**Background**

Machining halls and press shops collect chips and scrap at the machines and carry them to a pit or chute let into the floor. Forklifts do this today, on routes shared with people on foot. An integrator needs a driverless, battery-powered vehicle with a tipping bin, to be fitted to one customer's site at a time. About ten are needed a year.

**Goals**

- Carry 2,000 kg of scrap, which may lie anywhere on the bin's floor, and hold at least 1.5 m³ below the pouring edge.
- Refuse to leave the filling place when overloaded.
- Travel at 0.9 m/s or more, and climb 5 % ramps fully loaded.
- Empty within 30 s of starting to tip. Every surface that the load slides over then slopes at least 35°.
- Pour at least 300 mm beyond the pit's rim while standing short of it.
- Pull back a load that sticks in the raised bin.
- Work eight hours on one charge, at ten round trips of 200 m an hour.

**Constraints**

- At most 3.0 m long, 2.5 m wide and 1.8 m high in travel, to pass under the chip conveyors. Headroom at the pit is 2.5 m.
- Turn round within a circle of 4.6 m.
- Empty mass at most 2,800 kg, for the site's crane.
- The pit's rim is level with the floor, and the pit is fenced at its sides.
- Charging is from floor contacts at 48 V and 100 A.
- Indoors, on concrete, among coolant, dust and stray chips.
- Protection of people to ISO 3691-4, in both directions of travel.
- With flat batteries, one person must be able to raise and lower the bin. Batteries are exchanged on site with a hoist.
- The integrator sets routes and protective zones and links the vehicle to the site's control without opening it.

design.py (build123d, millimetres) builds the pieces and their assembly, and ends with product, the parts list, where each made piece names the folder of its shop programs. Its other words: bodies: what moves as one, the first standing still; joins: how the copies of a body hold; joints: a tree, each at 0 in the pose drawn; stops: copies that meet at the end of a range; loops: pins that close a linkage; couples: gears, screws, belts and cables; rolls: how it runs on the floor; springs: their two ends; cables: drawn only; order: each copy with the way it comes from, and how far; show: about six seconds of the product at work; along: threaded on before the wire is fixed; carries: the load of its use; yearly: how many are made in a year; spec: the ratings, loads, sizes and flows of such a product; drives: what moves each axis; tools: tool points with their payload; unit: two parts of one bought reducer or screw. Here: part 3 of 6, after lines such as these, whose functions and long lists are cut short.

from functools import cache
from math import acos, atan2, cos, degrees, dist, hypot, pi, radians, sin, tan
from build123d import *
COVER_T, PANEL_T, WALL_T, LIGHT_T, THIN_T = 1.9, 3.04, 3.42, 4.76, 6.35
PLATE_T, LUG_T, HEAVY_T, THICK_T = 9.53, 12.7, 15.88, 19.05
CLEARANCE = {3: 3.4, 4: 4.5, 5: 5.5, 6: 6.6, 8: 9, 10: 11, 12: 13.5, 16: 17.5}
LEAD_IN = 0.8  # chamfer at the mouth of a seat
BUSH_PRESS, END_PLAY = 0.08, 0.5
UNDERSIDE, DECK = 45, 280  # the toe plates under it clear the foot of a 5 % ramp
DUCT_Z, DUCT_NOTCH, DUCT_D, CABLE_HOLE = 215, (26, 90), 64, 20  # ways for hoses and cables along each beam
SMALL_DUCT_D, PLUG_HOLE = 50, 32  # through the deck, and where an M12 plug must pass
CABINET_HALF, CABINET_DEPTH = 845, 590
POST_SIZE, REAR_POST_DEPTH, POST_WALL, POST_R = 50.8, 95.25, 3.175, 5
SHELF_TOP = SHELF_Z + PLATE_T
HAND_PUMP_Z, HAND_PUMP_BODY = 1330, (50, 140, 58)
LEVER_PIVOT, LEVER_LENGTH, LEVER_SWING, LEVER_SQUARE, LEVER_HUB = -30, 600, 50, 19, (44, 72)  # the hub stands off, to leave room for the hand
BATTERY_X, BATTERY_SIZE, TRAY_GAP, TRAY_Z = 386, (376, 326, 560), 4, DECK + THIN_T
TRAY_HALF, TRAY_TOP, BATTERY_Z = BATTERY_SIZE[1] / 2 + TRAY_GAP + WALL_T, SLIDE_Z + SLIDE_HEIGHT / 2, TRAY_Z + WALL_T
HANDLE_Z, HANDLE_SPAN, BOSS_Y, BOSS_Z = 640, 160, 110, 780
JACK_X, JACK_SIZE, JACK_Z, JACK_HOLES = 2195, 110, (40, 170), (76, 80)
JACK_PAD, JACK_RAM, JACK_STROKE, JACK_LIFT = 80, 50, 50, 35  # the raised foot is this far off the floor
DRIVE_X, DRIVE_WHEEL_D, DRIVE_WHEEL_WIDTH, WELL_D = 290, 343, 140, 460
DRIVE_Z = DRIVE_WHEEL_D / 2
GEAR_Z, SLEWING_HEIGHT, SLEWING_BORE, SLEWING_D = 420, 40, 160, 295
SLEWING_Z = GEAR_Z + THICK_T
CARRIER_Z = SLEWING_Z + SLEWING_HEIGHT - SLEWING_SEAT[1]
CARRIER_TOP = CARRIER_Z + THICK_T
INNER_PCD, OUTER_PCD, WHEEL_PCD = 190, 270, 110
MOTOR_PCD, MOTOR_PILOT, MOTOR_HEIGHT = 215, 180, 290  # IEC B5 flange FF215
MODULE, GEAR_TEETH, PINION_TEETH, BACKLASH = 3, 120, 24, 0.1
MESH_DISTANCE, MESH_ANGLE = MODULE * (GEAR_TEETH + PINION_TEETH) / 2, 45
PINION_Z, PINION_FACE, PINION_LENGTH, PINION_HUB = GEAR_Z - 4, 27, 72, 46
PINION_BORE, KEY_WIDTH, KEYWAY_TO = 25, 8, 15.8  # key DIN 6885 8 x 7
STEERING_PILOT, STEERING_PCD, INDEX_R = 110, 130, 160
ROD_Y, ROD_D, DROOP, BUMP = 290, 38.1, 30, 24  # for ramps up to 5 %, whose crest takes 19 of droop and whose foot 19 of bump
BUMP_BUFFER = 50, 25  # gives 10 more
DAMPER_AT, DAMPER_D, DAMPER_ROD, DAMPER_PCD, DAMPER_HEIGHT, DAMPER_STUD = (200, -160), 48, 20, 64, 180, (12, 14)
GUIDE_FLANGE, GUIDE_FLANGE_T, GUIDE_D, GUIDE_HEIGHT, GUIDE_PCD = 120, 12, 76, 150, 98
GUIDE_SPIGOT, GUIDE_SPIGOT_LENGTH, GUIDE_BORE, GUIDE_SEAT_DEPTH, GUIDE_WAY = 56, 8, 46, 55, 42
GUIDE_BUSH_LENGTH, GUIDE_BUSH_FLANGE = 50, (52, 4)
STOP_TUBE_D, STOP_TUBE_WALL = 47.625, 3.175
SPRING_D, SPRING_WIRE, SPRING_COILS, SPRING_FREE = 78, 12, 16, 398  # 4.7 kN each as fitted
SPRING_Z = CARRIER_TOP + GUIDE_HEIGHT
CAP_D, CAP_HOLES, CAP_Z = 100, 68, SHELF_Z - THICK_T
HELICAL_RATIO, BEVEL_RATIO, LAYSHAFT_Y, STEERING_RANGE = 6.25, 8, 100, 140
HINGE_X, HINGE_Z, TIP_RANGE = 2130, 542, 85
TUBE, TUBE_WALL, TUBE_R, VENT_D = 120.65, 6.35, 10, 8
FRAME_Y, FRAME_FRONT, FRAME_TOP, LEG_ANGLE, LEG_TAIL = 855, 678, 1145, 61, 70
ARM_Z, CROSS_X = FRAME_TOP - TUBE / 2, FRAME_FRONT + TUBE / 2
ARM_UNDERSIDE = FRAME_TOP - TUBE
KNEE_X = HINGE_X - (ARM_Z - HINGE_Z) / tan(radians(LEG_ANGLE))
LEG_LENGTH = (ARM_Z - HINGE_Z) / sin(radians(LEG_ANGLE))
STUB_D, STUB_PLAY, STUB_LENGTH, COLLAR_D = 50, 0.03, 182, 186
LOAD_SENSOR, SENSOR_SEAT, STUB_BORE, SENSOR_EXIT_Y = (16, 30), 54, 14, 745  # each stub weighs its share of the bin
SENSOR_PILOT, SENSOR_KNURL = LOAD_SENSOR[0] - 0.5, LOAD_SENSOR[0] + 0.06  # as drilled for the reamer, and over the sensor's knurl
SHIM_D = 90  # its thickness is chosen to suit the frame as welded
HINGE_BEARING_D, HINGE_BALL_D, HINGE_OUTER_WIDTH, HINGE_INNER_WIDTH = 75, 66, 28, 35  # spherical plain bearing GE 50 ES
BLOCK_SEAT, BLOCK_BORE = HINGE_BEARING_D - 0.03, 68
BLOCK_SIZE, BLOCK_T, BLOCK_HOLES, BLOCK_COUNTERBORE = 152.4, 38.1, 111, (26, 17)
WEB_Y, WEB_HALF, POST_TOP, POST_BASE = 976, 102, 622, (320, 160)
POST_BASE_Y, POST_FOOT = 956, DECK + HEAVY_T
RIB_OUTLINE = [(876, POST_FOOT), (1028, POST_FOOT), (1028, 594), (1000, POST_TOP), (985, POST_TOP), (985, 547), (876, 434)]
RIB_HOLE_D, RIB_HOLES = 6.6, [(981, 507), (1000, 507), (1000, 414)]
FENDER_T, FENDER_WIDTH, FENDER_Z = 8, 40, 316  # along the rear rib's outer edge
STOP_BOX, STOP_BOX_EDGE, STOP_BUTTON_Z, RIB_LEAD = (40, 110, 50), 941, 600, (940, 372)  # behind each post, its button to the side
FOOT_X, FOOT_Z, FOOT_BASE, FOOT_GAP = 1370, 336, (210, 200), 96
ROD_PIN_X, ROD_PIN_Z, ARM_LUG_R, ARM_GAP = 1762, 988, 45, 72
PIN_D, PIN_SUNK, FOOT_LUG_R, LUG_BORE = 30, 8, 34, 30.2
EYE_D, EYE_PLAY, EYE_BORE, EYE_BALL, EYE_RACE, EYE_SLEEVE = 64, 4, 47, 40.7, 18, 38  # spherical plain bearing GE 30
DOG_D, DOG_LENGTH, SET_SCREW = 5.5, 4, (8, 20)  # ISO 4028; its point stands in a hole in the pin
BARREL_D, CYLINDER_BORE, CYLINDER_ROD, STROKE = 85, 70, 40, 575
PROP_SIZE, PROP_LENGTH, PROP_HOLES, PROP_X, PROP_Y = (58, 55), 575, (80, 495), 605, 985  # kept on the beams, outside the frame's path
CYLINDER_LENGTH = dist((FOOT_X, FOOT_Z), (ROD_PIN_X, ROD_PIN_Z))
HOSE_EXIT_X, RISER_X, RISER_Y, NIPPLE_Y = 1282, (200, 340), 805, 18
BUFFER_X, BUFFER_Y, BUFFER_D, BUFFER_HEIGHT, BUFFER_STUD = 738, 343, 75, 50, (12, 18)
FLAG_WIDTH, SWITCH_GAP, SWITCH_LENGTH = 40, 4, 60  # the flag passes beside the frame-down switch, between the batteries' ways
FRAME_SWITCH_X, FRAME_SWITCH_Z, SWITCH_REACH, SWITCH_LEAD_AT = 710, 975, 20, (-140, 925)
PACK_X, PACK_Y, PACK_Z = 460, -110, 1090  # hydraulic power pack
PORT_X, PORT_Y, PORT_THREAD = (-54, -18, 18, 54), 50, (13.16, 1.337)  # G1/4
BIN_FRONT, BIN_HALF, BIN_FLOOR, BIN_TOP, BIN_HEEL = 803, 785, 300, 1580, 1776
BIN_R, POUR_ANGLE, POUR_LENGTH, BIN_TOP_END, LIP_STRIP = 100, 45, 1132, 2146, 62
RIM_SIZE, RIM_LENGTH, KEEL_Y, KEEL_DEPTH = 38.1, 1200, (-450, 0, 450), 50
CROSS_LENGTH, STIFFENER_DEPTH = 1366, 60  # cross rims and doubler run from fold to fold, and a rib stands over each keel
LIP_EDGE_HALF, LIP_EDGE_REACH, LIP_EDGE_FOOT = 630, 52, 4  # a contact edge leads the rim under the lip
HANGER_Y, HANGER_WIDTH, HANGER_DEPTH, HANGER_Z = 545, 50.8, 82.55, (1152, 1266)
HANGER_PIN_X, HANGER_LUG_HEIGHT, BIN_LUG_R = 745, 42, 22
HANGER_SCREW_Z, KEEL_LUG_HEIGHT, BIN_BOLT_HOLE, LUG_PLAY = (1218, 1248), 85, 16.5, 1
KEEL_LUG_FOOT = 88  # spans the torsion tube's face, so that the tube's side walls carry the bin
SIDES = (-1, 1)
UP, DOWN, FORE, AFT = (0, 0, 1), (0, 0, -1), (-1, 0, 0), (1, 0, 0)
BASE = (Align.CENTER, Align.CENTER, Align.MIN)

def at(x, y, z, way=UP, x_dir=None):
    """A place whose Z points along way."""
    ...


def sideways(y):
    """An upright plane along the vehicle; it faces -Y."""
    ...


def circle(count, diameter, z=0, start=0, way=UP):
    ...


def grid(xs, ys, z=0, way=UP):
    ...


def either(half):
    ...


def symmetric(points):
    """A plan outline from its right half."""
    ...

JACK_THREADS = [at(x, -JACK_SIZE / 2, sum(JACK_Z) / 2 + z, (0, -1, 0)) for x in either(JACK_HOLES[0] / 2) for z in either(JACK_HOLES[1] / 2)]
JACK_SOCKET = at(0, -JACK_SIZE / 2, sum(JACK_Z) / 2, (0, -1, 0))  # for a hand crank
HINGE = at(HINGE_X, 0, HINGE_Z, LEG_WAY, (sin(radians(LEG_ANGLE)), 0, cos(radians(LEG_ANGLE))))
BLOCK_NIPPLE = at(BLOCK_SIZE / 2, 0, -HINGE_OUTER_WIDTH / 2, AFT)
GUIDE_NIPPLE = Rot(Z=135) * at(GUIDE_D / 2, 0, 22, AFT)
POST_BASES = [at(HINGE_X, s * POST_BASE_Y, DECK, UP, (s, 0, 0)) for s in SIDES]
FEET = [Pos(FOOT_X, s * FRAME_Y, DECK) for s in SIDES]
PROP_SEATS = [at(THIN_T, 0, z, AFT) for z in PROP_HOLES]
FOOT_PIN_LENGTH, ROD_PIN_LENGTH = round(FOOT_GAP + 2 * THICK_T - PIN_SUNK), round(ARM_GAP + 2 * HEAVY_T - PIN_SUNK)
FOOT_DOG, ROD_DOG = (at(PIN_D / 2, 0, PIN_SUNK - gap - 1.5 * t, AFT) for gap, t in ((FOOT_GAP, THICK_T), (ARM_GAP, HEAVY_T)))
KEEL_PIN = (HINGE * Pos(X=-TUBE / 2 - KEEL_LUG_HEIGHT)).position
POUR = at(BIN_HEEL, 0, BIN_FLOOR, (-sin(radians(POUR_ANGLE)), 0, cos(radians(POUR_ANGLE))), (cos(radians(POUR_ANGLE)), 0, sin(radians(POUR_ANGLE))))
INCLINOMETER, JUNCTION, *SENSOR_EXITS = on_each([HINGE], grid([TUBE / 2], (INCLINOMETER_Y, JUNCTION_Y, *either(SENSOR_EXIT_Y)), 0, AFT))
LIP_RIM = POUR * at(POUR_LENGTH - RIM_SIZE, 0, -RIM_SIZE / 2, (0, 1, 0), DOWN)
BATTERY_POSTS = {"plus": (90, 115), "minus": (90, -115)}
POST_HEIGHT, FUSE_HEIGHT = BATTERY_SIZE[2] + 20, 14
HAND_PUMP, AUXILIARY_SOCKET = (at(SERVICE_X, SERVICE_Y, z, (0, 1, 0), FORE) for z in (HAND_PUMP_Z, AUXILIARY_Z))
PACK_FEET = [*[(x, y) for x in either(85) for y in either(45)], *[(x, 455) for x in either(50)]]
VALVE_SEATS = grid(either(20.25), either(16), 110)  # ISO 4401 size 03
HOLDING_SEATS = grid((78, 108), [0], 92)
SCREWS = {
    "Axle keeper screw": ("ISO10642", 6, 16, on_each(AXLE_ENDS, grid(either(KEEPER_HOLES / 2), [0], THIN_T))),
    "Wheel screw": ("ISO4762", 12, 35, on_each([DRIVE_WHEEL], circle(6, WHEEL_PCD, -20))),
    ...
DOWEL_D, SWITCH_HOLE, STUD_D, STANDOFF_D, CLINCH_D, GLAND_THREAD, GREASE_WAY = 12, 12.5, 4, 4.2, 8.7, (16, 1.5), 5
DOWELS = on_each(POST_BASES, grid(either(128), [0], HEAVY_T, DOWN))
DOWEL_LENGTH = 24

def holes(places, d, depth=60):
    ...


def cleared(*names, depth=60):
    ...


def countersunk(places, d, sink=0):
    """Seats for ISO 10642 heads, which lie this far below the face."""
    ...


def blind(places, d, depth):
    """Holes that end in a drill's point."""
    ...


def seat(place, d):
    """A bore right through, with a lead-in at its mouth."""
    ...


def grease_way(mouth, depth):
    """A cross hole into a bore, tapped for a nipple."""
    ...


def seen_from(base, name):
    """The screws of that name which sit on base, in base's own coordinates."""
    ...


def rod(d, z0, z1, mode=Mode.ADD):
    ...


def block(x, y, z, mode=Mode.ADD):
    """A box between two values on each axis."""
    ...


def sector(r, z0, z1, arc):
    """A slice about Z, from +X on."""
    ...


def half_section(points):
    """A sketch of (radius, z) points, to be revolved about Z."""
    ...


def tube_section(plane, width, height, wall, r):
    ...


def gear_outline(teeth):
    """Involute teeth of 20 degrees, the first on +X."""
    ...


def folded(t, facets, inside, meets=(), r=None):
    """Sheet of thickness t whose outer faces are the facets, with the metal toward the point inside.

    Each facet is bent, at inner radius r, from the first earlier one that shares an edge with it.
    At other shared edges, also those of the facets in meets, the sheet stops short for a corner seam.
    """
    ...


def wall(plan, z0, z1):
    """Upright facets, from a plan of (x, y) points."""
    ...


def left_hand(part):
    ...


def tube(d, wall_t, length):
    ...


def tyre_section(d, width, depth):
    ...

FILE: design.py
GUIDE_PROFILE = [
    (GUIDE_WAY / 2, -GUIDE_SPIGOT_LENGTH), (GUIDE_SPIGOT / 2 - 1, -GUIDE_SPIGOT_LENGTH), (GUIDE_SPIGOT / 2 - 0.02, 1 - GUIDE_SPIGOT_LENGTH),
        (GUIDE_SPIGOT / 2 - 0.02, 0),
    (GUIDE_FLANGE / 2, 0), (GUIDE_FLANGE / 2, GUIDE_FLANGE_T), (GUIDE_D / 2, GUIDE_FLANGE_T), (GUIDE_D / 2, GUIDE_HEIGHT - 1), (GUIDE_D / 2 - 1, GUIDE_HEIGHT),
    (GUIDE_BORE / 2 + LEAD_IN, GUIDE_HEIGHT), (GUIDE_BORE / 2, GUIDE_HEIGHT - LEAD_IN),
    (GUIDE_BORE / 2, GUIDE_HEIGHT - GUIDE_SEAT_DEPTH), (GUIDE_WAY / 2, GUIDE_HEIGHT - GUIDE_SEAT_DEPTH),
]


def make_guide_housing():
    with BuildPart() as housing:
        revolve(half_section(GUIDE_PROFILE), Axis.Z)
        holes(circle(4, GUIDE_PCD), CLEARANCE[8])
        grease_way(GUIDE_NIPPLE, GUIDE_D / 2)
    return housing.part


def bush_profile(bore, d, length, flange):
    """A flanged bush, tight in its seat, which closes its bore by as much; the flange stands on z = 0."""
    outside, bore = (d + BUSH_PRESS) / 2, bore + BUSH_PRESS
    return [(bore / 2, -length), (outside - 0.5, -length), (outside, 1.5 - length), (outside, 0), (flange[0] / 2, 0), (flange[0] / 2, flange[1]),
        (bore / 2 + 1, flange[1]), (bore / 2, flange[1] - 1)]


GUIDE_BUSH_PROFILE = bush_profile(ROD_D + 0.1, GUIDE_BORE, GUIDE_BUSH_LENGTH, GUIDE_BUSH_FLANGE)
ROD_LENGTH, ROD_FOOT_THREAD, ROD_HEAD_THREAD = CAP_Z - DECK, (16, 40), (16, 90)  # thread and depth


def make_guide_bush():
    with BuildPart() as bush:
        revolve(half_section(GUIDE_BUSH_PROFILE), Axis.Z)
    return bush.part


def make_guide_rod():
    with BuildPart() as guide:
        rod(ROD_D, 0, ROD_LENGTH)
        blind([at(0, 0, 0, DOWN)], *ROD_FOOT_THREAD)
        blind([at(0, 0, ROD_LENGTH)], *ROD_HEAD_THREAD)
    return guide.part


DROOP_STOP_LENGTH = round(CARRIER_Z - GUIDE_HEIGHT - GUIDE_BUSH_FLANGE[1] - DROOP - DECK)
BUMP_STOP_LENGTH = round(CAP_Z - SPRING_Z - GUIDE_BUSH_FLANGE[1] - BUMP_BUFFER[1] - BUMP, 1)


def make_droop_stop():
    return tube(STOP_TUBE_D, STOP_TUBE_WALL, DROOP_STOP_LENGTH)


def make_bump_stop():  # also guides the spring
    return tube(STOP_TUBE_D, STOP_TUBE_WALL, BUMP_STOP_LENGTH)


def make_bump_buffer():  # rides on the upper bush, inside the spring
    return make_sleeve(*BUMP_BUFFER, ROD_D + 0.9)


DAMPER_PISTON, DAMPER_ROOM = (60, 80), (20, 120)  # above the carrier


def make_damper():
    """Stands on the carrier, with its blocking valve on top."""
    with BuildPart() as damper:
        rod(DAMPER_PCD + 16, 0, 12)
        rod(DAMPER_D, 12, DAMPER_ROOM[1] + 12)
        rod(36, DAMPER_ROOM[1] + 12, DAMPER_HEIGHT)
        rod(DAMPER_D - 8, *DAMPER_ROOM, Mode.SUBTRACT)
        rod(DAMPER_ROD + 0.1, 0, DAMPER_ROOM[0], Mode.SUBTRACT)
        holes(circle(3, DAMPER_PCD, 0, 30), CLEARANCE[8], 12)
    return damper.part


def make_damper_rod():
    """Screwed into the deck."""
    low, high = (CARRIER_TOP - DECK + z for z in DAMPER_PISTON)
    with BuildPart() as piston:
        rod(DAMPER_STUD[0], -DAMPER_STUD[1], 0)
        extrude(hexagon(19, 0), amount=14)
        rod(DAMPER_ROD, 14, low)
        rod(DAMPER_D - 8.1, low, high)
    return piston.part


def make_spring_cap():
    """Holds the spring captive on its rod. With the wheel hanging free, the head screw has 8 of thread left when the spring is slack."""
    with BuildPart() as cap:
        rod(CAP_D, 0, THICK_T)
        Hole(CLEARANCE[16] / 2)
        holes(grid([0], either(CAP_HOLES / 2)), 8)
    return cap.part


def make_suspension_spring():
    with BuildPart() as spring:
        rod(SPRING_D, 0, CAP_Z - SPRING_Z)
        Hole(SPRING_D / 2 - SPRING_WIRE)
    return spring.part


def make_steering_gear(hobbed=True):
    with BuildPart() as gear:
        if hobbed:
            extrude(gear_outline(GEAR_TEETH), amount=THICK_T)
        else:
            rod(MODULE * (GEAR_TEETH + 2), 0, THICK_T)
        seat(at(0, 0, 0, DOWN), SLEWING_BORE)
        holes(circle(8, INNER_PCD), CLEARANCE[10])
        holes([Rot(Z=-MESH_ANGLE) * Pos(INDEX_R, 0)], 8)
    return gear.part


def make_steering_pinion():
    with BuildPart() as pinion:
        extrude(gear_outline(PINION_TEETH), amount=PINION_FACE)
        rod(PINION_HUB, PINION_FACE, PINION_LENGTH)
        seat(Pos(Z=PINION_LENGTH), PINION_BORE)
        block((0, KEYWAY_TO), either(KEY_WIDTH / 2), (0, PINION_LENGTH), Mode.SUBTRACT)
    return pinion.part


def make_pinion_washer():
    with BuildPart() as washer:
        rod(PINION_BORE + 11, -THIN_T, 0)
        Hole(CLEARANCE[10] / 2)
    return washer.part


def make_steering_motor():
    """Planetary gearbox, servo motor, and its brake and encoder housing; z = 0 is the flange face."""
    with BuildPart() as motor:
        with BuildSketch():
            RectangleRounded(115, 115, 10)
        extrude(amount=12)
        rod(STEERING_PILOT - 0.04, -5, 0)
        rod(104, 12, 120)
        with BuildSketch(Plane.XY.offset(120)):
            RectangleRounded(80, 80, 8)
        extrude(amount=150)
        rod(70, 270, 310)
        with Locations(at(0, 35, 240, (0, 1, 0)), at(0, 30, 290, (0, 1, 0))):
            Cylinder(10, 25, align=BASE)
        rod(35.2, -5, 30, Mode.SUBTRACT)
        holes(circle(4, STEERING_PCD, 0, 45), CLEARANCE[8], 12)
    return motor.part


KEY_Z = (12, 62)


def make_steering_shaft():
    with BuildPart() as shaft:
        rod(PINION_BORE - 0.02, 1, PINION_LENGTH)
        rod(35, PINION_LENGTH, CARRIER_TOP - PINION_Z + 29.9)
        block((PINION_BORE / 2 - 4, PINION_BORE), either(KEY_WIDTH / 2), KEY_Z, Mode.SUBTRACT)
        blind([at(0, 0, 1, DOWN)], 10, 28)
    return shaft.part


def make_key():
    with BuildPart() as key:
        block((PINION_BORE / 2 - 4, PINION_BORE / 2 + 3), either(KEY_WIDTH / 2 - 0.01), (KEY_Z[0] + 0.1, KEY_Z[1] - 0.1))
    return key.part


def make_slewing_inner():
    with BuildPart() as ring:
        rod(227.6, 0, SLEWING_HEIGHT - 5)
        Hole(SLEWING_BORE / 2)
        with Locations(*circle(8, INNER_PCD, SLEWING_HEIGHT - 5)):
            CounterBoreHole(CLEARANCE[10] / 2, 9, 11)
    return ring.part


def make_slewing_outer():
    with BuildPart() as ring:
        rod(SLEWING_D, 5, SLEWING_HEIGHT)
        Hole(113.9)
        holes(circle(8, OUTER_PCD, 0, 22.5), 10)
    return ring.part


INPUT_Z, OUTPUT_FACE = (GEAR_Z - 15, GEAR_Z + 50), 40
CUP_D, COUPLING_D, COUPLING_Z, JAW = 84, 56, GEAR_Z + 5, (14, 12)
HELICAL_Z, HELICAL_D, BEVEL_D, BEVEL_Z = (358, 382), (28, 171), (24, 192), DRIVE_Z + 70  # pinion and wheel of each stage, without teeth


def make_drive_gearbox():
    """Flange and pilot for the steering gear, and the leg that carries the wheel."""
    inner = DRIVE_WHEEL_WIDTH / 2 + 8
    with BuildPart() as gearbox:
        rod(280, GEAR_Z - 26, GEAR_Z)
        rod(SLEWING_BORE - 0.05, GEAR_Z, SLEWING_Z + 25)
        with BuildSketch(sideways(inner)):
            with Locations((0, DRIVE_Z)):
                Circle(105)
            Polygon((-105, DRIVE_Z), (105, DRIVE_Z), (75, GEAR_Z - 6), (-75, GEAR_Z - 6), align=None)
        extrude(amount=-95)
        rod(70, HELICAL_Z[0] - 8, GEAR_Z)
        with Locations((0, LAYSHAFT_Y, 0)):
            rod(HELICAL_D[1] + 15, HELICAL_Z[0] - 8, GEAR_Z - 26)
            rod(HELICAL_D[1] + 2, HELICAL_Z[0] - 0.1, HELICAL_Z[1] + 0.1, Mode.SUBTRACT)
            rod(BEVEL_D[0] + 0.2, BEVEL_Z - 0.1, HELICAL_Z[1], Mode.SUBTRACT)
        with Locations(at(0, LAYSHAFT_Y + BEVEL_D[0] / 2 - 2, DRIVE_Z, (0, 1, 0))):
            rod(BEVEL_D[1] + 2, 0, 23, Mode.SUBTRACT)
        with Locations(at(0, inner + 95, DRIVE_Z, (0, 1, 0))):  # bearing cover
            Cylinder(70, 12, align=BASE)
        with Locations(at(0, inner, DRIVE_Z, (0, -1, 0))):
            Cylinder(75, 16, align=BASE)
            Hole(35.1, 70)
        rod(44.2, *INPUT_Z, Mode.SUBTRACT)
        rod(CUP_D + 1, GEAR_Z, INPUT_Z[1], Mode.SUBTRACT)
        rod(HELICAL_D[0] + 2, HELICAL_Z[0] - 0.1, INPUT_Z[0], Mode.SUBTRACT)
        blind(circle(8, INNER_PCD, GEAR_Z), 10, 21)
    return gearbox.part


def jaws(play, mode=Mode.ADD):
    with Locations((0, 0, COUPLING_Z)):
        with PolarLocations(COUPLING_D / 2, 6, 30):
            Box(JAW[0] + 2 * play, JAW[1] + play / 5, INPUT_Z[1] - COUPLING_Z, align=BASE, mode=mode)


def make_gearbox_input():
    with BuildPart() as sleeve:
        rod(44, INPUT_Z[0] + 0.1, INPUT_Z[1])
        rod(CUP_D, GEAR_Z + 0.5, INPUT_Z[1])
        rod(HELICAL_D[0], HELICAL_Z[0], INPUT_Z[0] + 1)
        rod(COUPLING_D + 2, COUPLING_Z, INPUT_Z[1], Mode.SUBTRACT)
        jaws(1, Mode.SUBTRACT)
    return sleeve.part


def make_motor_coupling():  # its rubber jaws take up the offset between motor and slewing ring
    with BuildPart() as coupling:
        rod(COUPLING_D, COUPLING_Z, CARRIER_TOP - 10.5)
        jaws(0)
        rod(28, COUPLING_Z, CARRIER_TOP, Mode.SUBTRACT)
        block((0, 17.3), either(4), (COUPLING_Z, CARRIER_TOP), Mode.SUBTRACT)
    return coupling.part


def make_gearbox_layshaft():
    with BuildPart() as layshaft:
        rod(HELICAL_D[1], *HELICAL_Z)
        rod(BEVEL_D[0], BEVEL_Z, HELICAL_Z[0])
    return layshaft.part


def make_gearbox_output():
    """Z runs from the wheel's middle toward its open side."""
    with BuildPart() as output:
        rod(70, -DRIVE_WHEEL_WIDTH / 2 - 77.9, -OUTPUT_FACE - 20)
        rod(BEVEL_D[1], -LAYSHAFT_Y - BEVEL_D[0] / 2 - 20.5, -LAYSHAFT_Y - BEVEL_D[0] / 2 - 0.5)
        rod(140, -OUTPUT_FACE - 20, -OUTPUT_FACE)
        rod(79.95, -OUTPUT_FACE, -OUTPUT_FACE + 12)
        holes(circle(6, WHEEL_PCD, -OUTPUT_FACE), 12, 20)
    return output.part


def make_drive_wheel():
    rim, half = DRIVE_WHEEL_D / 2 - 28, DRIVE_WHEEL_WIDTH / 2
    with BuildPart() as wheel:
        revolve(half_section([(40, -OUTPUT_FACE), (rim - 16, -OUTPUT_FACE), (rim - 12, -half), (rim, -half), (rim, half), (rim - 10, half),
            (rim - 18, -20), (40, -20)]), Axis.Z)
        holes(circle(6, WHEEL_PCD), CLEARANCE[12])
    return wheel.part


def make_drive_tyre():
    with BuildPart() as tyre:
        revolve(tyre_section(DRIVE_WHEEL_D, DRIVE_WHEEL_WIDTH, 28), Axis.Z)
    return tyre.part


def make_traction_motor():
    """Finned stator housing with its terminal box; z = 0 is the flange face."""
    with BuildPart() as motor:
        rod(250, 0, 14)
        rod(MOTOR_PILOT - 0.1, -4, 0)
        rod(170, 14, MOTOR_HEIGHT)
        with Locations((0, 0, 50)):
            with PolarLocations(88, 24, 7.5):
                Box(12, 4, MOTOR_HEIGHT - 70, align=BASE)
        block(either(45), (-135, -80), (180, 260))
        rod(112, 40, MOTOR_HEIGHT - 30, Mode.SUBTRACT)
        rod(30.1, -4, MOTOR_HEIGHT, Mode.SUBTRACT)
        holes(circle(4, MOTOR_PCD, 0, 45), CLEARANCE[12], 14)
    return motor.part


def make_traction_rotor():
    low = COUPLING_Z + 1 - CARRIER_TOP
    with BuildPart() as rotor:
        rod(27.98, low, -10)
        block((0, 17), either(3.99), (low + 3, low + 43))
        rod(30, -10, MOTOR_HEIGHT + 50)
        rod(12, MOTOR_HEIGHT + 50, MOTOR_HEIGHT + 85)
        rod(111, 40.2, MOTOR_HEIGHT - 30.2)
    return rotor.part


def make_traction_brake():
    with BuildPart() as brake:
        rod(150, 0, 55)
        block((-90, -70), either(12), (15, 40))
        with Locations(Rot(Z=160) * at(70, 0, 42, AFT)):  # hand release, for towing
            Cylinder(5, 85, align=BASE)
            with Locations((0, 0, 85)):
                Sphere(12)
        Hole(15.3)
    return brake.part


def make_traction_encoder():
    with BuildPart() as encoder:
        rod(58, 0, 42)
        block((-45, -25), either(9), (15, 33))
        rod(12.2, 0, 32, Mode.SUBTRACT)
    return encoder.part

# Tipping frame


def make_arm_right():
    half_knee = radians(LEG_ANGLE / 2)
    with BuildPart() as arm:
        extrude(tube_section(Plane((FRAME_FRONT - 10, FRAME_Y, ARM_Z), (0, 1, 0), AFT), TUBE, TUBE, TUBE_WALL, TUBE_R), amount=KNEE_X - FRAME_FRONT + TUBE)
        split(bisect_by=Plane((CROSS_X, FRAME_Y, ARM_Z), z_dir=(1, 1, 0)))
        split(bisect_by=Plane((KNEE_X, FRAME_Y, ARM_Z), z_dir=(-cos(half_knee), 0, sin(half_knee))))
    return arm.part


def make_arm_left():
    return left_hand(make_arm_right())


def make_front_tube():
    with BuildPart() as tube:
        extrude(tube_section(Plane.XZ, TUBE, TUBE, TUBE_WALL, TUBE_R), amount=FRAME_Y + TUBE, both=True)
        for side in SIDES:
            split(bisect_by=Plane((0, side * FRAME_Y, 0), z_dir=(-1, -side, 0)))
    return tube.part


def make_leg():
    """Z runs from the hinge up to the knee."""
    half_knee = radians(LEG_ANGLE / 2)
    with BuildPart() as leg:
        extrude(tube_section(Plane.XY.offset(-LEG_TAIL), TUBE, TUBE, TUBE_WALL, TUBE_R), amount=LEG_TAIL + LEG_LENGTH + TUBE)
        split(bisect_by=Plane((0, 0, LEG_LENGTH), z_dir=(sin(half_knee), 0, -cos(half_knee))))
        holes([at(0, 0, 0, (0, 1, 0))], STUB_D, TUBE)
    return leg.part


def make_leg_cap():
    with BuildPart() as cap:
        with BuildSketch():
            RectangleRounded(TUBE - 4, TUBE - 4, TUBE_R - 2)
            Circle(VENT_D / 2, mode=Mode.SUBTRACT)
        extrude(amount=-THIN_T)
    return cap.part


def make_torsion_tube():
    with BuildPart() as tube:
        extrude(tube_section(Plane.XZ, TUBE, TUBE, TUBE_WALL, TUBE_R), amount=FRAME_Y - TUBE / 2, both=True)
        holes([HINGE.inverse() * place for name in ("Inclinometer screw", "Junction screw") for place in SCREWS[name][3]], 5, 15)
        holes([HINGE.inverse() * place for place in SENSOR_EXITS], CABLE_HOLE, 15)
    return tube.part


STUB_R = (STUB_D - STUB_PLAY) / 2
STUB_PROFILE = [(0, 0), (STUB_R - 1, 0), (STUB_R, 1), (STUB_R, STUB_LENGTH - 3), (STUB_R - 1, STUB_LENGTH), (0, STUB_LENGTH)]


def make_hinge_stub():
    with BuildPart() as stub:
        revolve(half_section(STUB_PROFILE), Axis.Z)
        Hole(STUB_BORE / 2)
        with Locations((0, 0, STUB_LENGTH)):
            CounterSinkHole(LOAD_SENSOR[0] / 2, LOAD_SENSOR[0] / 2 + LEAD_IN, SENSOR_SEAT, 90)
        blind([Pos(Z=STUB_LENGTH)], SENSOR_PILOT, SENSOR_SEAT)
    return stub.part


def make_hinge_collar():
    with BuildPart() as collar:
        rod(COLLAR_D, 0, HEAVY_T)
        Hole(STUB_D / 2 + 0.3)
    return collar.part


def make_hinge_shim():
    with BuildPart() as shim:
        rod(SHIM_D, 0, PANEL_T)
        Hole(STUB_D / 2 + 0.3)
    return shim.part


def make_switch_flag():
    with BuildPart() as flag:
        block([FRAME_SWITCH_X + x for x in either(FLAG_WIDTH / 2)], either(THICK_T / 2), (FRAME_SWITCH_Z - 10, ARM_UNDERSIDE))
    return flag.part


ARM_SET_HOLE, FOOT_SET_HOLE = at(0, -ARM_LUG_R, 0, (0, -1, 0)), at(0, FOOT_LUG_R, 0, (0, 1, 0))


def arm_lug(locked):
    """Fills the inside of the knee; the origin is the pin."""
    top, knee = ARM_UNDERSIDE - ROD_PIN_Z, KNEE_X - TUBE / 2 * tan(radians(LEG_ANGLE / 2)) - ROD_PIN_X
    with BuildPart() as lug:
        with BuildSketch():
            with BuildLine():
                Polyline((-ARM_LUG_R, 0), (-ARM_LUG_R, top), (knee, top), (knee + (top + ARM_LUG_R) / tan(radians(LEG_ANGLE)), -ARM_LUG_R), (0, -ARM_LUG_R))
                RadiusArc((0, -ARM_LUG_R), (-ARM_LUG_R, 0), ARM_LUG_R)
            make_face()
            Circle(LUG_BORE / 2, mode=Mode.SUBTRACT)
        extrude(amount=HEAVY_T / 2, both=True)
        if locked:
            holes([ARM_SET_HOLE], SET_SCREW[0], ARM_LUG_R)
    return lug.part


def make_arm_outer_lug():
    return arm_lug(False)


def make_arm_inner_lug():
    return arm_lug(True)


def bin_lug(height, foot=2 * BIN_LUG_R):
    """The origin is the bolt; straight flanks run from the foot onto the round head."""
    lean = acos(BIN_LUG_R / hypot(foot / 2, height)) - atan2(height, foot / 2)
    x, y = BIN_LUG_R * cos(lean), BIN_LUG_R * sin(lean)
    with BuildPart() as lug:
        with BuildSketch():
            with BuildLine():
                Polyline((-x, y), (-foot / 2, -height), (foot / 2, -height), (x, y))
                ThreePointArc((x, y), (0, BIN_LUG_R), (-x, y))
            make_face()
            Circle(BIN_BOLT_HOLE / 2, mode=Mode.SUBTRACT)
        extrude(amount=LUG_T / 2, both=True)
    return lug.part


def make_hanger_lug():
    return bin_lug(HANGER_LUG_HEIGHT)


def make_keel_lug():
    return bin_lug(KEEL_LUG_HEIGHT, KEEL_LUG_FOOT)


# Hinge posts and cylinder feet


def make_post_base():
    with BuildPart() as base:
        with BuildSketch():
            RectangleRounded(*POST_BASE, 5)
        extrude(amount=HEAVY_T)
        Hole(GLAND_THREAD[0] / 2)
        countersunk(seen_from(POST_BASES[1], "Post screw"), 12)
        holes([POST_BASES[1].inverse() * dowel for dowel in DOWELS[2:]], DOWEL_D)
    return base.part


def make_post_web():
    """The origin is on the hinge axis, in the inner face."""
    foot = POST_FOOT - HINGE_Z
    with BuildPart() as web:
        block(either(WEB_HALF), (foot, POST_TOP - HINGE_Z), (-THICK_T, 0))
        block(either(28), (foot, foot + 48), (-THICK_T, 0), Mode.SUBTRACT)
        with GridLocations(BLOCK_HOLES, BLOCK_HOLES, 2, 2):
            Hole(8)
        blind(grid(either(BLOCK_HOLES / 2), [0]), DOWEL_D, DOWEL_LENGTH / 2 + 1)
    return web.part


def post_rib():
    with BuildSketch(Plane.YZ) as outline:
        Polygon(*RIB_OUTLINE, align=None)
    extrude(outline.sketch, amount=LUG_T / 2, both=True)


def make_post_rib():
    with BuildPart() as rib:
        post_rib()
        holes([at(0, y, z, AFT) for y, z in RIB_HOLES], RIB_HOLE_D)
    return rib.part


def make_rear_post_rib():
    with BuildPart() as rib:
        post_rib()
        block(either(LUG_T / 2), (STOP_BOX_EDGE, RIB_OUTLINE[3][0]), (POST_FOOT, POST_TOP))  # seat of the stop station
        holes([at(0, *RIB_LEAD, AFT)], PLUG_HOLE)
        holes([Pos(X=-HINGE_X - WEB_HALF) * place for place in SCREWS["Stop box screw"][3]], 5)
    return rib.part


def make_post_fender():
    (outer, _), shoulder, top = RIB_OUTLINE[1:4]
    with BuildPart() as fender:
        with BuildSketch(Plane.YZ):
            Polygon((outer, FENDER_Z), shoulder, top, (outer - FENDER_WIDTH, POST_TOP), (outer - FENDER_WIDTH, FENDER_Z), align=None)
        extrude(amount=FENDER_T / 2, both=True)
    return fender.part


def make_bearing_block():
    with BuildPart() as housing:
        block(either(BLOCK_SIZE / 2), either(BLOCK_SIZE / 2), (-BLOCK_T, 0))
        Hole(BLOCK_BORE / 2)
        rod(BLOCK_SEAT, -HINGE_OUTER_WIDTH, 0, Mode.SUBTRACT)
        Cone(BLOCK_SEAT / 2, BLOCK_SEAT / 2 + LEAD_IN, LEAD_IN, align=(Align.CENTER, Align.CENTER, Align.MAX), mode=Mode.SUBTRACT)
        holes(grid([0], either(BLOCK_HOLES / 2)), DOWEL_D)
        with GridLocations(BLOCK_HOLES, BLOCK_HOLES, 2, 2):
            CounterBoreHole(CLEARANCE[16] / 2, BLOCK_COUNTERBORE[0] / 2, BLOCK_COUNTERBORE[1])
        grease_way(BLOCK_NIPPLE, BLOCK_SIZE / 2)
    return housing.part


def make_hinge_outer_ring():  # z = 0 is the bearing's middle
    with BuildPart() as ring:
        Cylinder(HINGE_BEARING_D / 2, HINGE_OUTER_WIDTH)
        Sphere(HINGE_BALL_D / 2 + 0.05, mode=Mode.SUBTRACT)
        holes([at(HINGE_BEARING_D / 2, 0, 0, AFT)], GREASE_WAY, 10)
    return ring.part


def make_hinge_inner_ring():
    with BuildPart() as ring:
        Sphere(HINGE_BALL_D / 2)
        Cylinder(HINGE_BALL_D, HINGE_INNER_WIDTH, mode=Mode.INTERSECT)
        Hole(STUB_D / 2)
    return ring.part


def make_foot_base():
    with BuildPart() as base:
        with BuildSketch() as outline:
            Rectangle(*FOOT_BASE)
            chamfer(outline.vertices(), 12)
            with Locations((HOSE_EXIT_X - FOOT_X - 30, 0)):  # the hoses go down into the beam
                SlotCenterToCenter(60, DUCT_D + 6, mode=Mode.SUBTRACT)
        extrude(amount=THICK_T)
        countersunk(seen_from(FEET[1], "Foot screw"), 12)
    return base.part


def foot_lug(locked):
    """The origin is the pin."""
    r, toe, drop = FOOT_LUG_R, 58, FOOT_Z - DECK - THICK_T
    touch = acos(r / hypot(toe, drop)) - atan2(drop, toe)
    x, y = r * cos(touch), r * sin(touch)
    with BuildPart() as lug:
        with BuildSketch():
            with BuildLine():
                Polyline((-x, y), (-toe, -drop), (toe, -drop), (x, y))
                ThreePointArc((x, y), (0, r), (-x, y))
            make_face()
            Circle(LUG_BORE / 2, mode=Mode.SUBTRACT)
        extrude(amount=THICK_T / 2, both=True)
        if locked:
            holes([FOOT_SET_HOLE], SET_SCREW[0], FOOT_LUG_R)
    return lug.part


def make_foot_outer_lug():
    return foot_lug(False)


def make_foot_inner_lug():
    return foot_lug(True)


def pin_profile(length):
    r = PIN_D / 2 - 0.04
    return [(0, -length), (r - 1, -length), (r, 3 - length), (r, -0.5), (r - 0.5, 0), (0, 0)]


FOOT_PIN_PROFILE, ROD_PIN_PROFILE = pin_profile(FOOT_PIN_LENGTH), pin_profile(ROD_PIN_LENGTH)
PIN_THREAD = (8, 20)  # for a puller: thread and depth
DOG_HOLE = (DOG_D + 0.2, DOG_LENGTH - 0.5)


def cylinder_pin(profile, dog):
    with BuildPart() as pin:
        revolve(half_section(profile), Axis.Z)
        blind([Location()], *PIN_THREAD)
        blind([dog], *DOG_HOLE)
    return pin.part


def make_foot_pin():
    return cylinder_pin(FOOT_PIN_PROFILE, FOOT_DOG)


def make_rod_pin():
    return cylinder_pin(ROD_PIN_PROFILE, ROD_DOG)


def make_frame_prop():
    """Laid over the rod of an extended cylinder, it stands between barrel and eye."""
    half, depth = PROP_SIZE[0] / 2, PROP_SIZE[1]
    left, web, right = wall([(depth, -half), (0, -half), (0, half), (depth, half)], 0, PROP_LENGTH)
    with BuildPart() as prop:
        add(folded(THIN_T, [web, left, right], (depth / 2, 0, PROP_LENGTH / 2), r=8))
        holes(PROP_SEATS, CLEARANCE[6], 10)
    return prop.part


# Hydraulics. A cylinder's X runs from its foot pin to its rod pin.

PISTON_X, PISTON_LENGTH, VALVE_X, VALVE_Z = 60, 40, (62, 124), (50, 104)
PISTON_RESERVE = 5  # the frame lands on its buffers before the piston bottoms
NIPPLE_X, NIPPLE_Z = VALVE_X[0] - 32, VALVE_Z[0] + 34
HOLDING_THREADS = [Pos(head.position.X, 0, VALVE_Z[0]) for head in HOLDING_SEATS]


def along_x(d, x0, x1, y=0, z=0, mode=Mode.ADD):
    with Locations(at(x0, y, z, AFT)):
        Cylinder(d / 2, x1 - x0, align=BASE, mode=mode)


def eye(x, gap):
    """A cylinder's eye with the outer race of its spherical bearing."""
    width = gap - 2 * EYE_PLAY
    with Locations(at(x, 0, 0, (0, 1, 0))):
        Cylinder(EYE_D / 2, width)
        Hole(EYE_BORE / 2, width)
        Cylinder(EYE_BORE / 2 + 1, EYE_RACE)
        Sphere(EYE_BALL / 2 + 0.05, mode=Mode.SUBTRACT)


def eye_ball(gap):
    """The bearing's ball, with a distance sleeve to each lug."""
    with BuildPart() as ball:
        Sphere(EYE_BALL / 2)
        Cylinder(EYE_BALL, EYE_RACE + 4, mode=Mode.INTERSECT)
        for side in SIDES:
            with Locations((0, 0, side * (gap + EYE_RACE + 3) / 4)):
                Cylinder(EYE_SLEEVE / 2, (gap - EYE_RACE - 5) / 2)
        Hole(PIN_D / 2)
    return ball.part


def make_foot_eye_ball():
    return eye_ball(FOOT_GAP)


def make_rod_eye_ball():
    return eye_ball(ARM_GAP)


def make_cylinder_barrel():
    head = CYLINDER_LENGTH - 52
    with BuildPart() as barrel:
        along_x(BARREL_D, 45, head)
        chamfer(barrel.edges().filter_by(GeomType.CIRCLE).sort_by(Axis.X)[-1], 6)
        along_x(BARREL_D, head - 20, head - 19, mode=Mode.SUBTRACT)  # seam of the gland
        along_x(BARREL_D - 2, head - 20, head - 19)
        along_x(BARREL_D + 3, 45, 52)
        along_x(50, 18, 45)
        eye(0, FOOT_GAP)
        block((VALVE_X[0] + 8, VALVE_X[1] - 8), either(18), (36, VALVE_Z[0]))  # port pads
        block((head - 50, head - 22), either(12), (36, VALVE_Z[0]))
        along_x(CYLINDER_BORE, PISTON_X - PISTON_RESERVE, PISTON_X - PISTON_RESERVE + PISTON_LENGTH + STROKE, mode=Mode.SUBTRACT)
        along_x(CYLINDER_ROD + 0.1, PISTON_X, head, mode=Mode.SUBTRACT)
        holes(HOLDING_THREADS, 6, 11)
    return barrel.part


def make_cylinder_rod():
    with BuildPart() as piston:
        along_x(CYLINDER_BORE - 0.1, PISTON_X, PISTON_X + PISTON_LENGTH)
        along_x(CYLINDER_ROD, PISTON_X, CYLINDER_LENGTH - 18)
        eye(CYLINDER_LENGTH, ARM_GAP)
    return piston.part


def make_cylinder_valve():
    """Twin load-holding valve with two G1/4 hose nipples, and its pipe to the head port."""
    port, low, high = CYLINDER_LENGTH - 88, VALVE_Z[0] + 9, VALVE_Z[0] + 30
    with BuildPart() as valve:
        block(VALVE_X, either(NIPPLE_Y + 11), VALVE_Z)
        for y in either(NIPPLE_Y):
            along_x(19, VALVE_X[0] - 12, VALVE_X[0], y, NIPPLE_Z)
            along_x(13, NIPPLE_X, VALVE_X[0] - 12, y, NIPPLE_Z)
        along_x(18, VALVE_X[1], VALVE_X[1] + 10, 0, high)
        with BuildLine():
            FilletPolyline((VALVE_X[1], 0, high), (180, 0, high), (270, 0, low), (port, 0, low), radius=100)
        with BuildSketch(Plane((VALVE_X[1], 0, high), z_dir=AFT)):
            Circle(5)
        sweep()
        block((port - 11, port + 11), either(10), (VALVE_Z[0], VALVE_Z[0] + 20))
        with Locations(*[head * Pos(Z=12) for head in HOLDING_SEATS]):
            CounterBoreHole(CLEARANCE[6] / 2, 5.5, 12)
    return valve.part


PACK_PORTS, HAND_PORTS = [(x, y, 85) for y in either(PORT_Y) for x in PORT_X[:2]], [(PORT_X[2], y, 85) for y in either(PORT_Y)]
SENSOR_PORT, TANK_PORT = Pos(PORT_X[3], -PORT_Y, 70), (PORT_X[3], 200, 135)
PACK_FOOT, VALVE_THREADS = SHELF_TOP + COVER_T - PACK_Z, [head * Pos(Z=-40) for head in VALVE_SEATS]


def make_power_pack():  # motor, gear pump and manifold on one foot
    with BuildPart() as pack:
        block(either(65), either(70), (PACK_FOOT, 70))
        block(either(100), either(60), (PACK_FOOT, PACK_FOOT + 8))
        with Locations(at(0, -70, 0, (0, -1, 0))):
            Cylinder(64, 210, align=BASE)
            Cylinder(56, 235, align=BASE)
        with Locations(*[(x, -240, 55) for x in either(22)], *[(x, y, z - 25) for x, y, z in (*PACK_PORTS, *HAND_PORTS)]):
            Cylinder(9, 25, align=BASE)
        holes([SENSOR_PORT], PORT_THREAD[0], 15)
        holes([at(x, y, PACK_FOOT) for x, y in PACK_FEET], CLEARANCE[8], 10)
        holes(VALVE_THREADS, 5, 13)
    return pack.part


def make_oil_tank():
    with BuildPart() as tank:
        with BuildSketch(sideways(70)):
            with Locations((0, 10)):
                RectangleRounded(200, 210, 25)
        extrude(amount=-360)
        with Locations((0, 370, 115)):
            Cylinder(24, 28, align=BASE)
        with Locations(TANK_PORT):
            Cylinder(9, 25, align=(Align.CENTER, Align.CENTER, Align.MAX))
        block(either(70), (410, 430), (PACK_FOOT, -90))
        block(either(70), (430, 475), (PACK_FOOT, PACK_FOOT + 8))
        holes([at(x, y, PACK_FOOT) for x, y in PACK_FEET], CLEARANCE[8], 10)
    return tank.part


def make_tipping_valve():
    with BuildPart() as valve:
        block(either(38), either(23), (70, 124))
        along_x(44, -105, 105, 0, 98)
        with Locations(*[(x, 0, 115) for x in either(72)]):
            Box(28, 28, 35, align=BASE)
        with Locations(*[head * Pos(Z=14) for head in VALVE_SEATS]):
            CounterBoreHole(CLEARANCE[5] / 2, 4.75, 14)
    return valve.part


def make_pressure_sensor():  # reads the cylinders' share of the load as the frame lifts off
    with BuildPart() as sensor:
        rod(PORT_THREAD[0], -12, 0)
        extrude(hexagon(19, 0), amount=8)
        rod(19, 8, 45)
        rod(12, 45, 58)
    return sensor.part


LEVER_LUG = 30  # degrees; the spindle's lug ends the lever's swing in a pocket of the pump
LEVER_SEAT = LEVER_HUB[1] - 8  # the spindle's end
HAND_NIPPLES = grid([0], (-2 * NIPPLE_Y, 0, 2 * NIPPLE_Y), -24)


def make_hand_pump():  # raises and lowers the frame without current; its hoses go through the service plate
    width, height, depth = HAND_PUMP_BODY
    with BuildPart() as pump:
        Box(width, height + 40, 10, align=BASE)
        Box(width, height, depth, align=BASE)
        with Locations((0, 40, depth)):  # selector
            Cylinder(16, 8, align=BASE)
            Box(8, 32, 22, align=BASE)
        with Locations(*HAND_NIPPLES):
            Cylinder(7, 24, align=BASE)
        with Locations((0, LEVER_PIVOT, depth)):
            rod(28.1, -40, 0, Mode.SUBTRACT)
            add(sector(21.2, -30.1, -14.9, LEVER_LUG + LEVER_SWING), mode=Mode.SUBTRACT)
        holes(seen_from(HAND_PUMP, "Hand pump screw"), CLEARANCE[6], 10)
    return pump.part


def make_pump_spindle():
    with BuildPart() as spindle:
        rod(28, -39.5, LEVER_HUB[0])
        add(sector(21, -30, -15, LEVER_LUG))
        block(either(LEVER_SQUARE / 2 - 0.03), either(LEVER_SQUARE / 2 - 0.03), (LEVER_HUB[0], LEVER_SEAT - END_PLAY))
        holes([Pos(Z=LEVER_SEAT)], 8, 20)
    return spindle.part


def make_pump_lever():  # hangs beside the cabinet and swings forward, away from the frame
    with BuildPart() as lever:
        rod(44, *LEVER_HUB)
        with Locations(at(0, 0, sum(LEVER_HUB) / 2, (0, -1, 0))):
            rod(26, 0, LEVER_LENGTH)
            rod(32, LEVER_LENGTH - 60, LEVER_LENGTH + 60)  # grip
        block(either(LEVER_SQUARE / 2), either(LEVER_SQUARE / 2), (LEVER_HUB[0], LEVER_SEAT), Mode.SUBTRACT)
        with Locations((0, 0, LEVER_HUB[1])):
            CounterBoreHole(CLEARANCE[8] / 2, 7, 2)
    return lever.part


def make_jack():  # gear motor, spindle and limit switches in one case
    with BuildPart() as jack:
        block(either(JACK_SIZE / 2), either(JACK_SIZE / 2), JACK_Z)
        fillet(jack.edges().filter_by(Axis.Z), 6)
        rod(16, JACK_Z[1], JACK_Z[1] + 10)
        rod(JACK_RAM + 0.2, 0, JACK_Z[1] - 10, Mode.SUBTRACT)
        rod(JACK_RAM + 10.4, JACK_Z[1] - 30 - JACK_STROKE, JACK_Z[1] - 10, Mode.SUBTRACT)
        holes(JACK_THREADS, 12, 20)
        with BuildSketch(Plane(JACK_SOCKET)):
            RegularPolygon(4, 6, major_radius=False)
        extrude(amount=-12, mode=Mode.SUBTRACT)
    return jack.part


def make_jack_foot():
    with BuildPart() as foot:
        rod(JACK_PAD, 0, 12)
        rod(JACK_RAM, 12, JACK_Z[1] - 30)
        rod(JACK_RAM + 10, JACK_Z[1] - 30, JACK_Z[1] - 10)
    return foot.part


def make_buffer():
    with BuildPart() as buffer:
        rod(BUFFER_D, 0, BUFFER_HEIGHT)
        fillet(buffer.edges().sort_by(Axis.Z)[-1], 6)
        rod(BUFFER_STUD[0], -BUFFER_STUD[1], 0)
    return buffer.part


# Bin

BIN_MIDDLE = (1400, 0, 1000)
BIN_CORNER = [(BIN_R * (1 - cos(a)), BIN_R * (1 - sin(a))) for a in map(radians, (0, 30, 60, 90))]  # three facets, as distances from the two walls


def on_pour(along, inward):
    point = (POUR * Pos(along, 0, inward)).position
    return point.X, point.Z


@cache
def bin_facets():
    """The bin's outer faces with their normals."""
    trough = symmetric([(depth, BIN_HALF - inset) for depth, inset in BIN_CORNER] + [(3000, BIN_HALF)])
    knuckle = [(BIN_FRONT + x, BIN_FLOOR + z) for x, z in BIN_CORNER]
    with BuildPart() as skin:
        with BuildSketch(Plane.XZ):
            Polygon(*knuckle, on_pour(0, 0), on_pour(POUR_LENGTH, 0), on_pour(POUR_LENGTH, BIN_R), (BIN_TOP_END, BIN_TOP), (BIN_FRONT, BIN_TOP), align=None)
        extrude(amount=BIN_HALF + 10, both=True)
        for plane in (Plane((BIN_FRONT, 0, 0)), Plane((0, 0, BIN_FLOOR), UP, FORE), Plane(POUR * at(0, 0, 0, FORE, UP))):
            with BuildSketch(plane):
                Polygon(*trough, align=None)
            extrude(amount=3000, both=True, mode=Mode.INTERSECT)
    return [(face.normal_at(), [edge @ 0 for edge in face.outer_wire().order_edges()]) for face in skin.faces() if face.normal_at().Z < 0.01]


def bin_sheet(main, belongs):
    """The sheet of those facets whose normals belong, bent from the one that looks toward main."""
    own = sorted((facet for facet in bin_facets() if belongs(facet[0])), key=lambda facet: -facet[0].dot(Vector(main)))
    with BuildPart() as sheet:
        add(folded(WALL_T, [loop for _, loop in own], BIN_MIDDLE, [loop for normal, loop in bin_facets() if not belongs(normal)], r=6.5))
        cleared("Hanger screw", depth=20)
    return sheet.part


def make_bin_front():
    return bin_sheet(FORE, lambda n: n.X < -0.99)


def make_bin_floor():
    return bin_sheet(DOWN, lambda n: n.Z < -0.99)


def make_bin_chute():
    return bin_sheet((1, 0, -1), lambda n: n.X > 0.01 and abs(n.Y) < 0.01)


def make_bin_knuckle():
    return bin_sheet((-1, 0, -0.2), lambda n: n.X < -0.01 and n.Z < -0.01)


def make_front_corner_right():
    return bin_sheet((-1, 1, 0), lambda n: n.X < -0.01 and n.Y > 0.01)


def make_floor_corner_right():
    return bin_sheet((0, 1, -1), lambda n: abs(n.X) < 0.01 and n.Y > 0.01 and n.Z < -0.01)


def make_chute_corner_right():
    return bin_sheet((1, 1.4, -1), lambda n: n.X > 0.01 and n.Y > 0.01)


def make_front_corner_left():
    return left_hand(make_front_corner_right())


def make_floor_corner_left():
    return left_hand(make_floor_corner_right())


def make_chute_corner_left():
    return left_hand(make_chute_corner_right())


def make_bin_side():
    return bin_sheet((0, 1, 0), lambda n: n.Y > 0.99)


def make_lip_strip():  # doubles the side's raked edge
    low, high = on_pour(POUR_LENGTH, BIN_R), (BIN_TOP_END, BIN_TOP)
    rake = atan2(high[1] - low[1], low[0] - high[0])
    shift = LIP_STRIP / sin(rake)
    with BuildPart() as strip:
        with BuildSketch(sideways(BIN_HALF)):
            Polygon(low, high, (high[0] - shift, high[1]), (low[0] - shift - 10 / tan(rake), low[1] + 10), align=None)
        extrude(amount=-LIGHT_T)
    return strip.part


def rim_tube(length):
    with BuildPart() as rim:
        extrude(tube_section(Plane.XY, RIM_SIZE, RIM_SIZE, POST_WALL, POST_R), amount=length / 2, both=True)
    return rim.part


def make_bin_rim():  # inside the sides' top edges
    return rim_tube(RIM_LENGTH)


def make_cross_rim():  # inside the front's top edge
    """Its ends are mitred; the long side, toward -X, lies on the sheet."""
    with BuildPart() as rim:
        add(rim_tube(CROSS_LENGTH))
        for end in SIDES:
            split(bisect_by=Plane((-RIM_SIZE / 2, 0, end * CROSS_LENGTH / 2), z_dir=(-1, 0, -end)))
    return rim.part


def make_lip_rim():  # the same under the lip, tapped for the contact edge
    with BuildPart() as rim:
        add(make_cross_rim())
        holes([LIP_RIM.inverse() * place for place in SCREWS["Lip edge screw"][3]], 5, 12)
    return rim.part


def make_lip_edge():
    """Points aft, and lies under the lip's overhang while the bin pours."""
    (x, top), (heel, foot) = (on_pour(POUR_LENGTH - RIM_SIZE + along, -RIM_SIZE) for along in (RIM_SIZE / 2, -RIM_SIZE / 2))
    with BuildPart() as edge:
        with BuildSketch(Plane.XZ) as section:
            Polygon((heel, foot), (x + LIP_EDGE_REACH, foot), (x + LIP_EDGE_REACH, top), (x, top), align=None)
            fillet(section.vertices().group_by(Axis.X)[-1], 10)
        extrude(amount=LIP_EDGE_HALF, both=True)
        for side in SIDES:
            split(bisect_by=Plane((x, side * LIP_EDGE_HALF, top), z_dir=(-1, -side, 0)))
        cleared("Lip edge screw", depth=10)
        with Locations(*SCREWS["Lip edge screw"][3]):
            rod(10.5, 0, 40, Mode.SUBTRACT)
    return edge.part


INNER_X, INNER_Z, DOUBLER_Z = BIN_FRONT + WALL_T, BIN_FLOOR + WALL_T, (HANGER_Z[0] - 20, HANGER_Z[1] + 20)
RIM_Z, RIM_X = BIN_TOP - RIM_SIZE / 2 - 2, BIN_FRONT + BIN_R + 10 + RIM_LENGTH / 2


def make_front_rib():  # inside the bin; ties a keel to the hangers' doubler
    x, z, toe, top, r = INNER_X + STIFFENER_DEPTH, INNER_Z + STIFFENER_DEPTH, BIN_FRONT + 400, RIM_Z - RIM_SIZE / 2, BIN_R - WALL_T - 0.6
    knuckle = [(BIN_FRONT + BIN_R - r * cos(a), BIN_FLOOR + BIN_R - r * sin(a)) for a in map(radians, (30, 60))]
    with BuildPart() as rib:
        with BuildSketch(Plane.XZ):
            Polygon((INNER_X, top), (INNER_X, BIN_FLOOR + BIN_R + 2), *knuckle, (BIN_FRONT + BIN_R + 2, INNER_Z), (toe, INNER_Z), (toe, INNER_Z + 10),
                (toe - 120, z), (x + 70, z), (x, z + 70), (x, top - 140), (INNER_X + RIM_SIZE - POST_R, top), align=None)
            with Locations((INNER_X, sum(DOUBLER_Z) / 2)):
                Rectangle(2 * PLATE_T, DOUBLER_Z[1] - DOUBLER_Z[0] + 1, mode=Mode.SUBTRACT)
        extrude(amount=THIN_T / 2, both=True)
    return rib.part


def make_chute_rib():  # inside the bin; carries a keel on to the lip
    toe, end, deep, mitre = BIN_HEEL - 200, POUR_LENGTH - 8, WALL_T + STIFFENER_DEPTH, tan(radians(POUR_ANGLE / 2))
    with BuildPart() as rib:
        with BuildSketch(Plane.XZ):
            Polygon((toe, INNER_Z), on_pour(WALL_T * mitre, WALL_T), on_pour(end, WALL_T), on_pour(end, WALL_T + 10), on_pour(650, deep),
                on_pour(deep * mitre, deep), (toe + 120, BIN_FLOOR + deep), (toe, INNER_Z + 10), align=None)
        extrude(amount=THIN_T / 2, both=True)
    return rib.part


def make_bin_keel():
    toe, end, low = BIN_FRONT + BIN_R + 5, KEEL_PIN.X + 34, BIN_FLOOR - KEEL_DEPTH
    rise = (end - BIN_HEEL) * tan(radians(POUR_ANGLE))
    with BuildPart() as keel:
        with BuildSketch(Plane.XZ):
            Polygon((toe, BIN_FLOOR), (BIN_HEEL, BIN_FLOOR), (end, BIN_FLOOR + rise), (end, KEEL_PIN.Z - 22), (BIN_HEEL + 24, low), (toe + 70, low),
                (toe, BIN_FLOOR - 15), align=None)
            with Locations((KEEL_PIN.X, KEEL_PIN.Z)):
                Circle(BIN_BOLT_HOLE / 2, mode=Mode.SUBTRACT)
        extrude(amount=PLATE_T / 2, both=True)
    return keel.part


def make_hanger_doubler():  # inside the front wall
    with BuildPart() as doubler:
        block((INNER_X, INNER_X + PLATE_T), either(CROSS_LENGTH / 2), DOUBLER_Z)
        cleared("Hanger screw")
    return doubler.part


HANGER_THREAD = (12, 30)  # thread and depth


def make_bin_hanger():
    with BuildPart() as hanger:
        block((BIN_FRONT - HANGER_DEPTH, BIN_FRONT), either(HANGER_WIDTH / 2), HANGER_Z)
        holes([at(HANGER_PIN_X, 0, FRAME_TOP + HANGER_LUG_HEIGHT, (0, 1, 0))], BIN_BOLT_HOLE)
        blind([at(BIN_FRONT, 0, z, AFT) for z in HANGER_SCREW_Z], *HANGER_THREAD)
    return hanger.part


# Bought electrics and fittings

POST_THREADS = [Pos(x, y, POST_HEIGHT) for x, y in BATTERY_POSTS.values()]
BOSS_THREADS = [at(CABINET_DEPTH - BATTERY_X, y, BOSS_Z - BATTERY_Z, AFT) for y in either(BOSS_Y)]
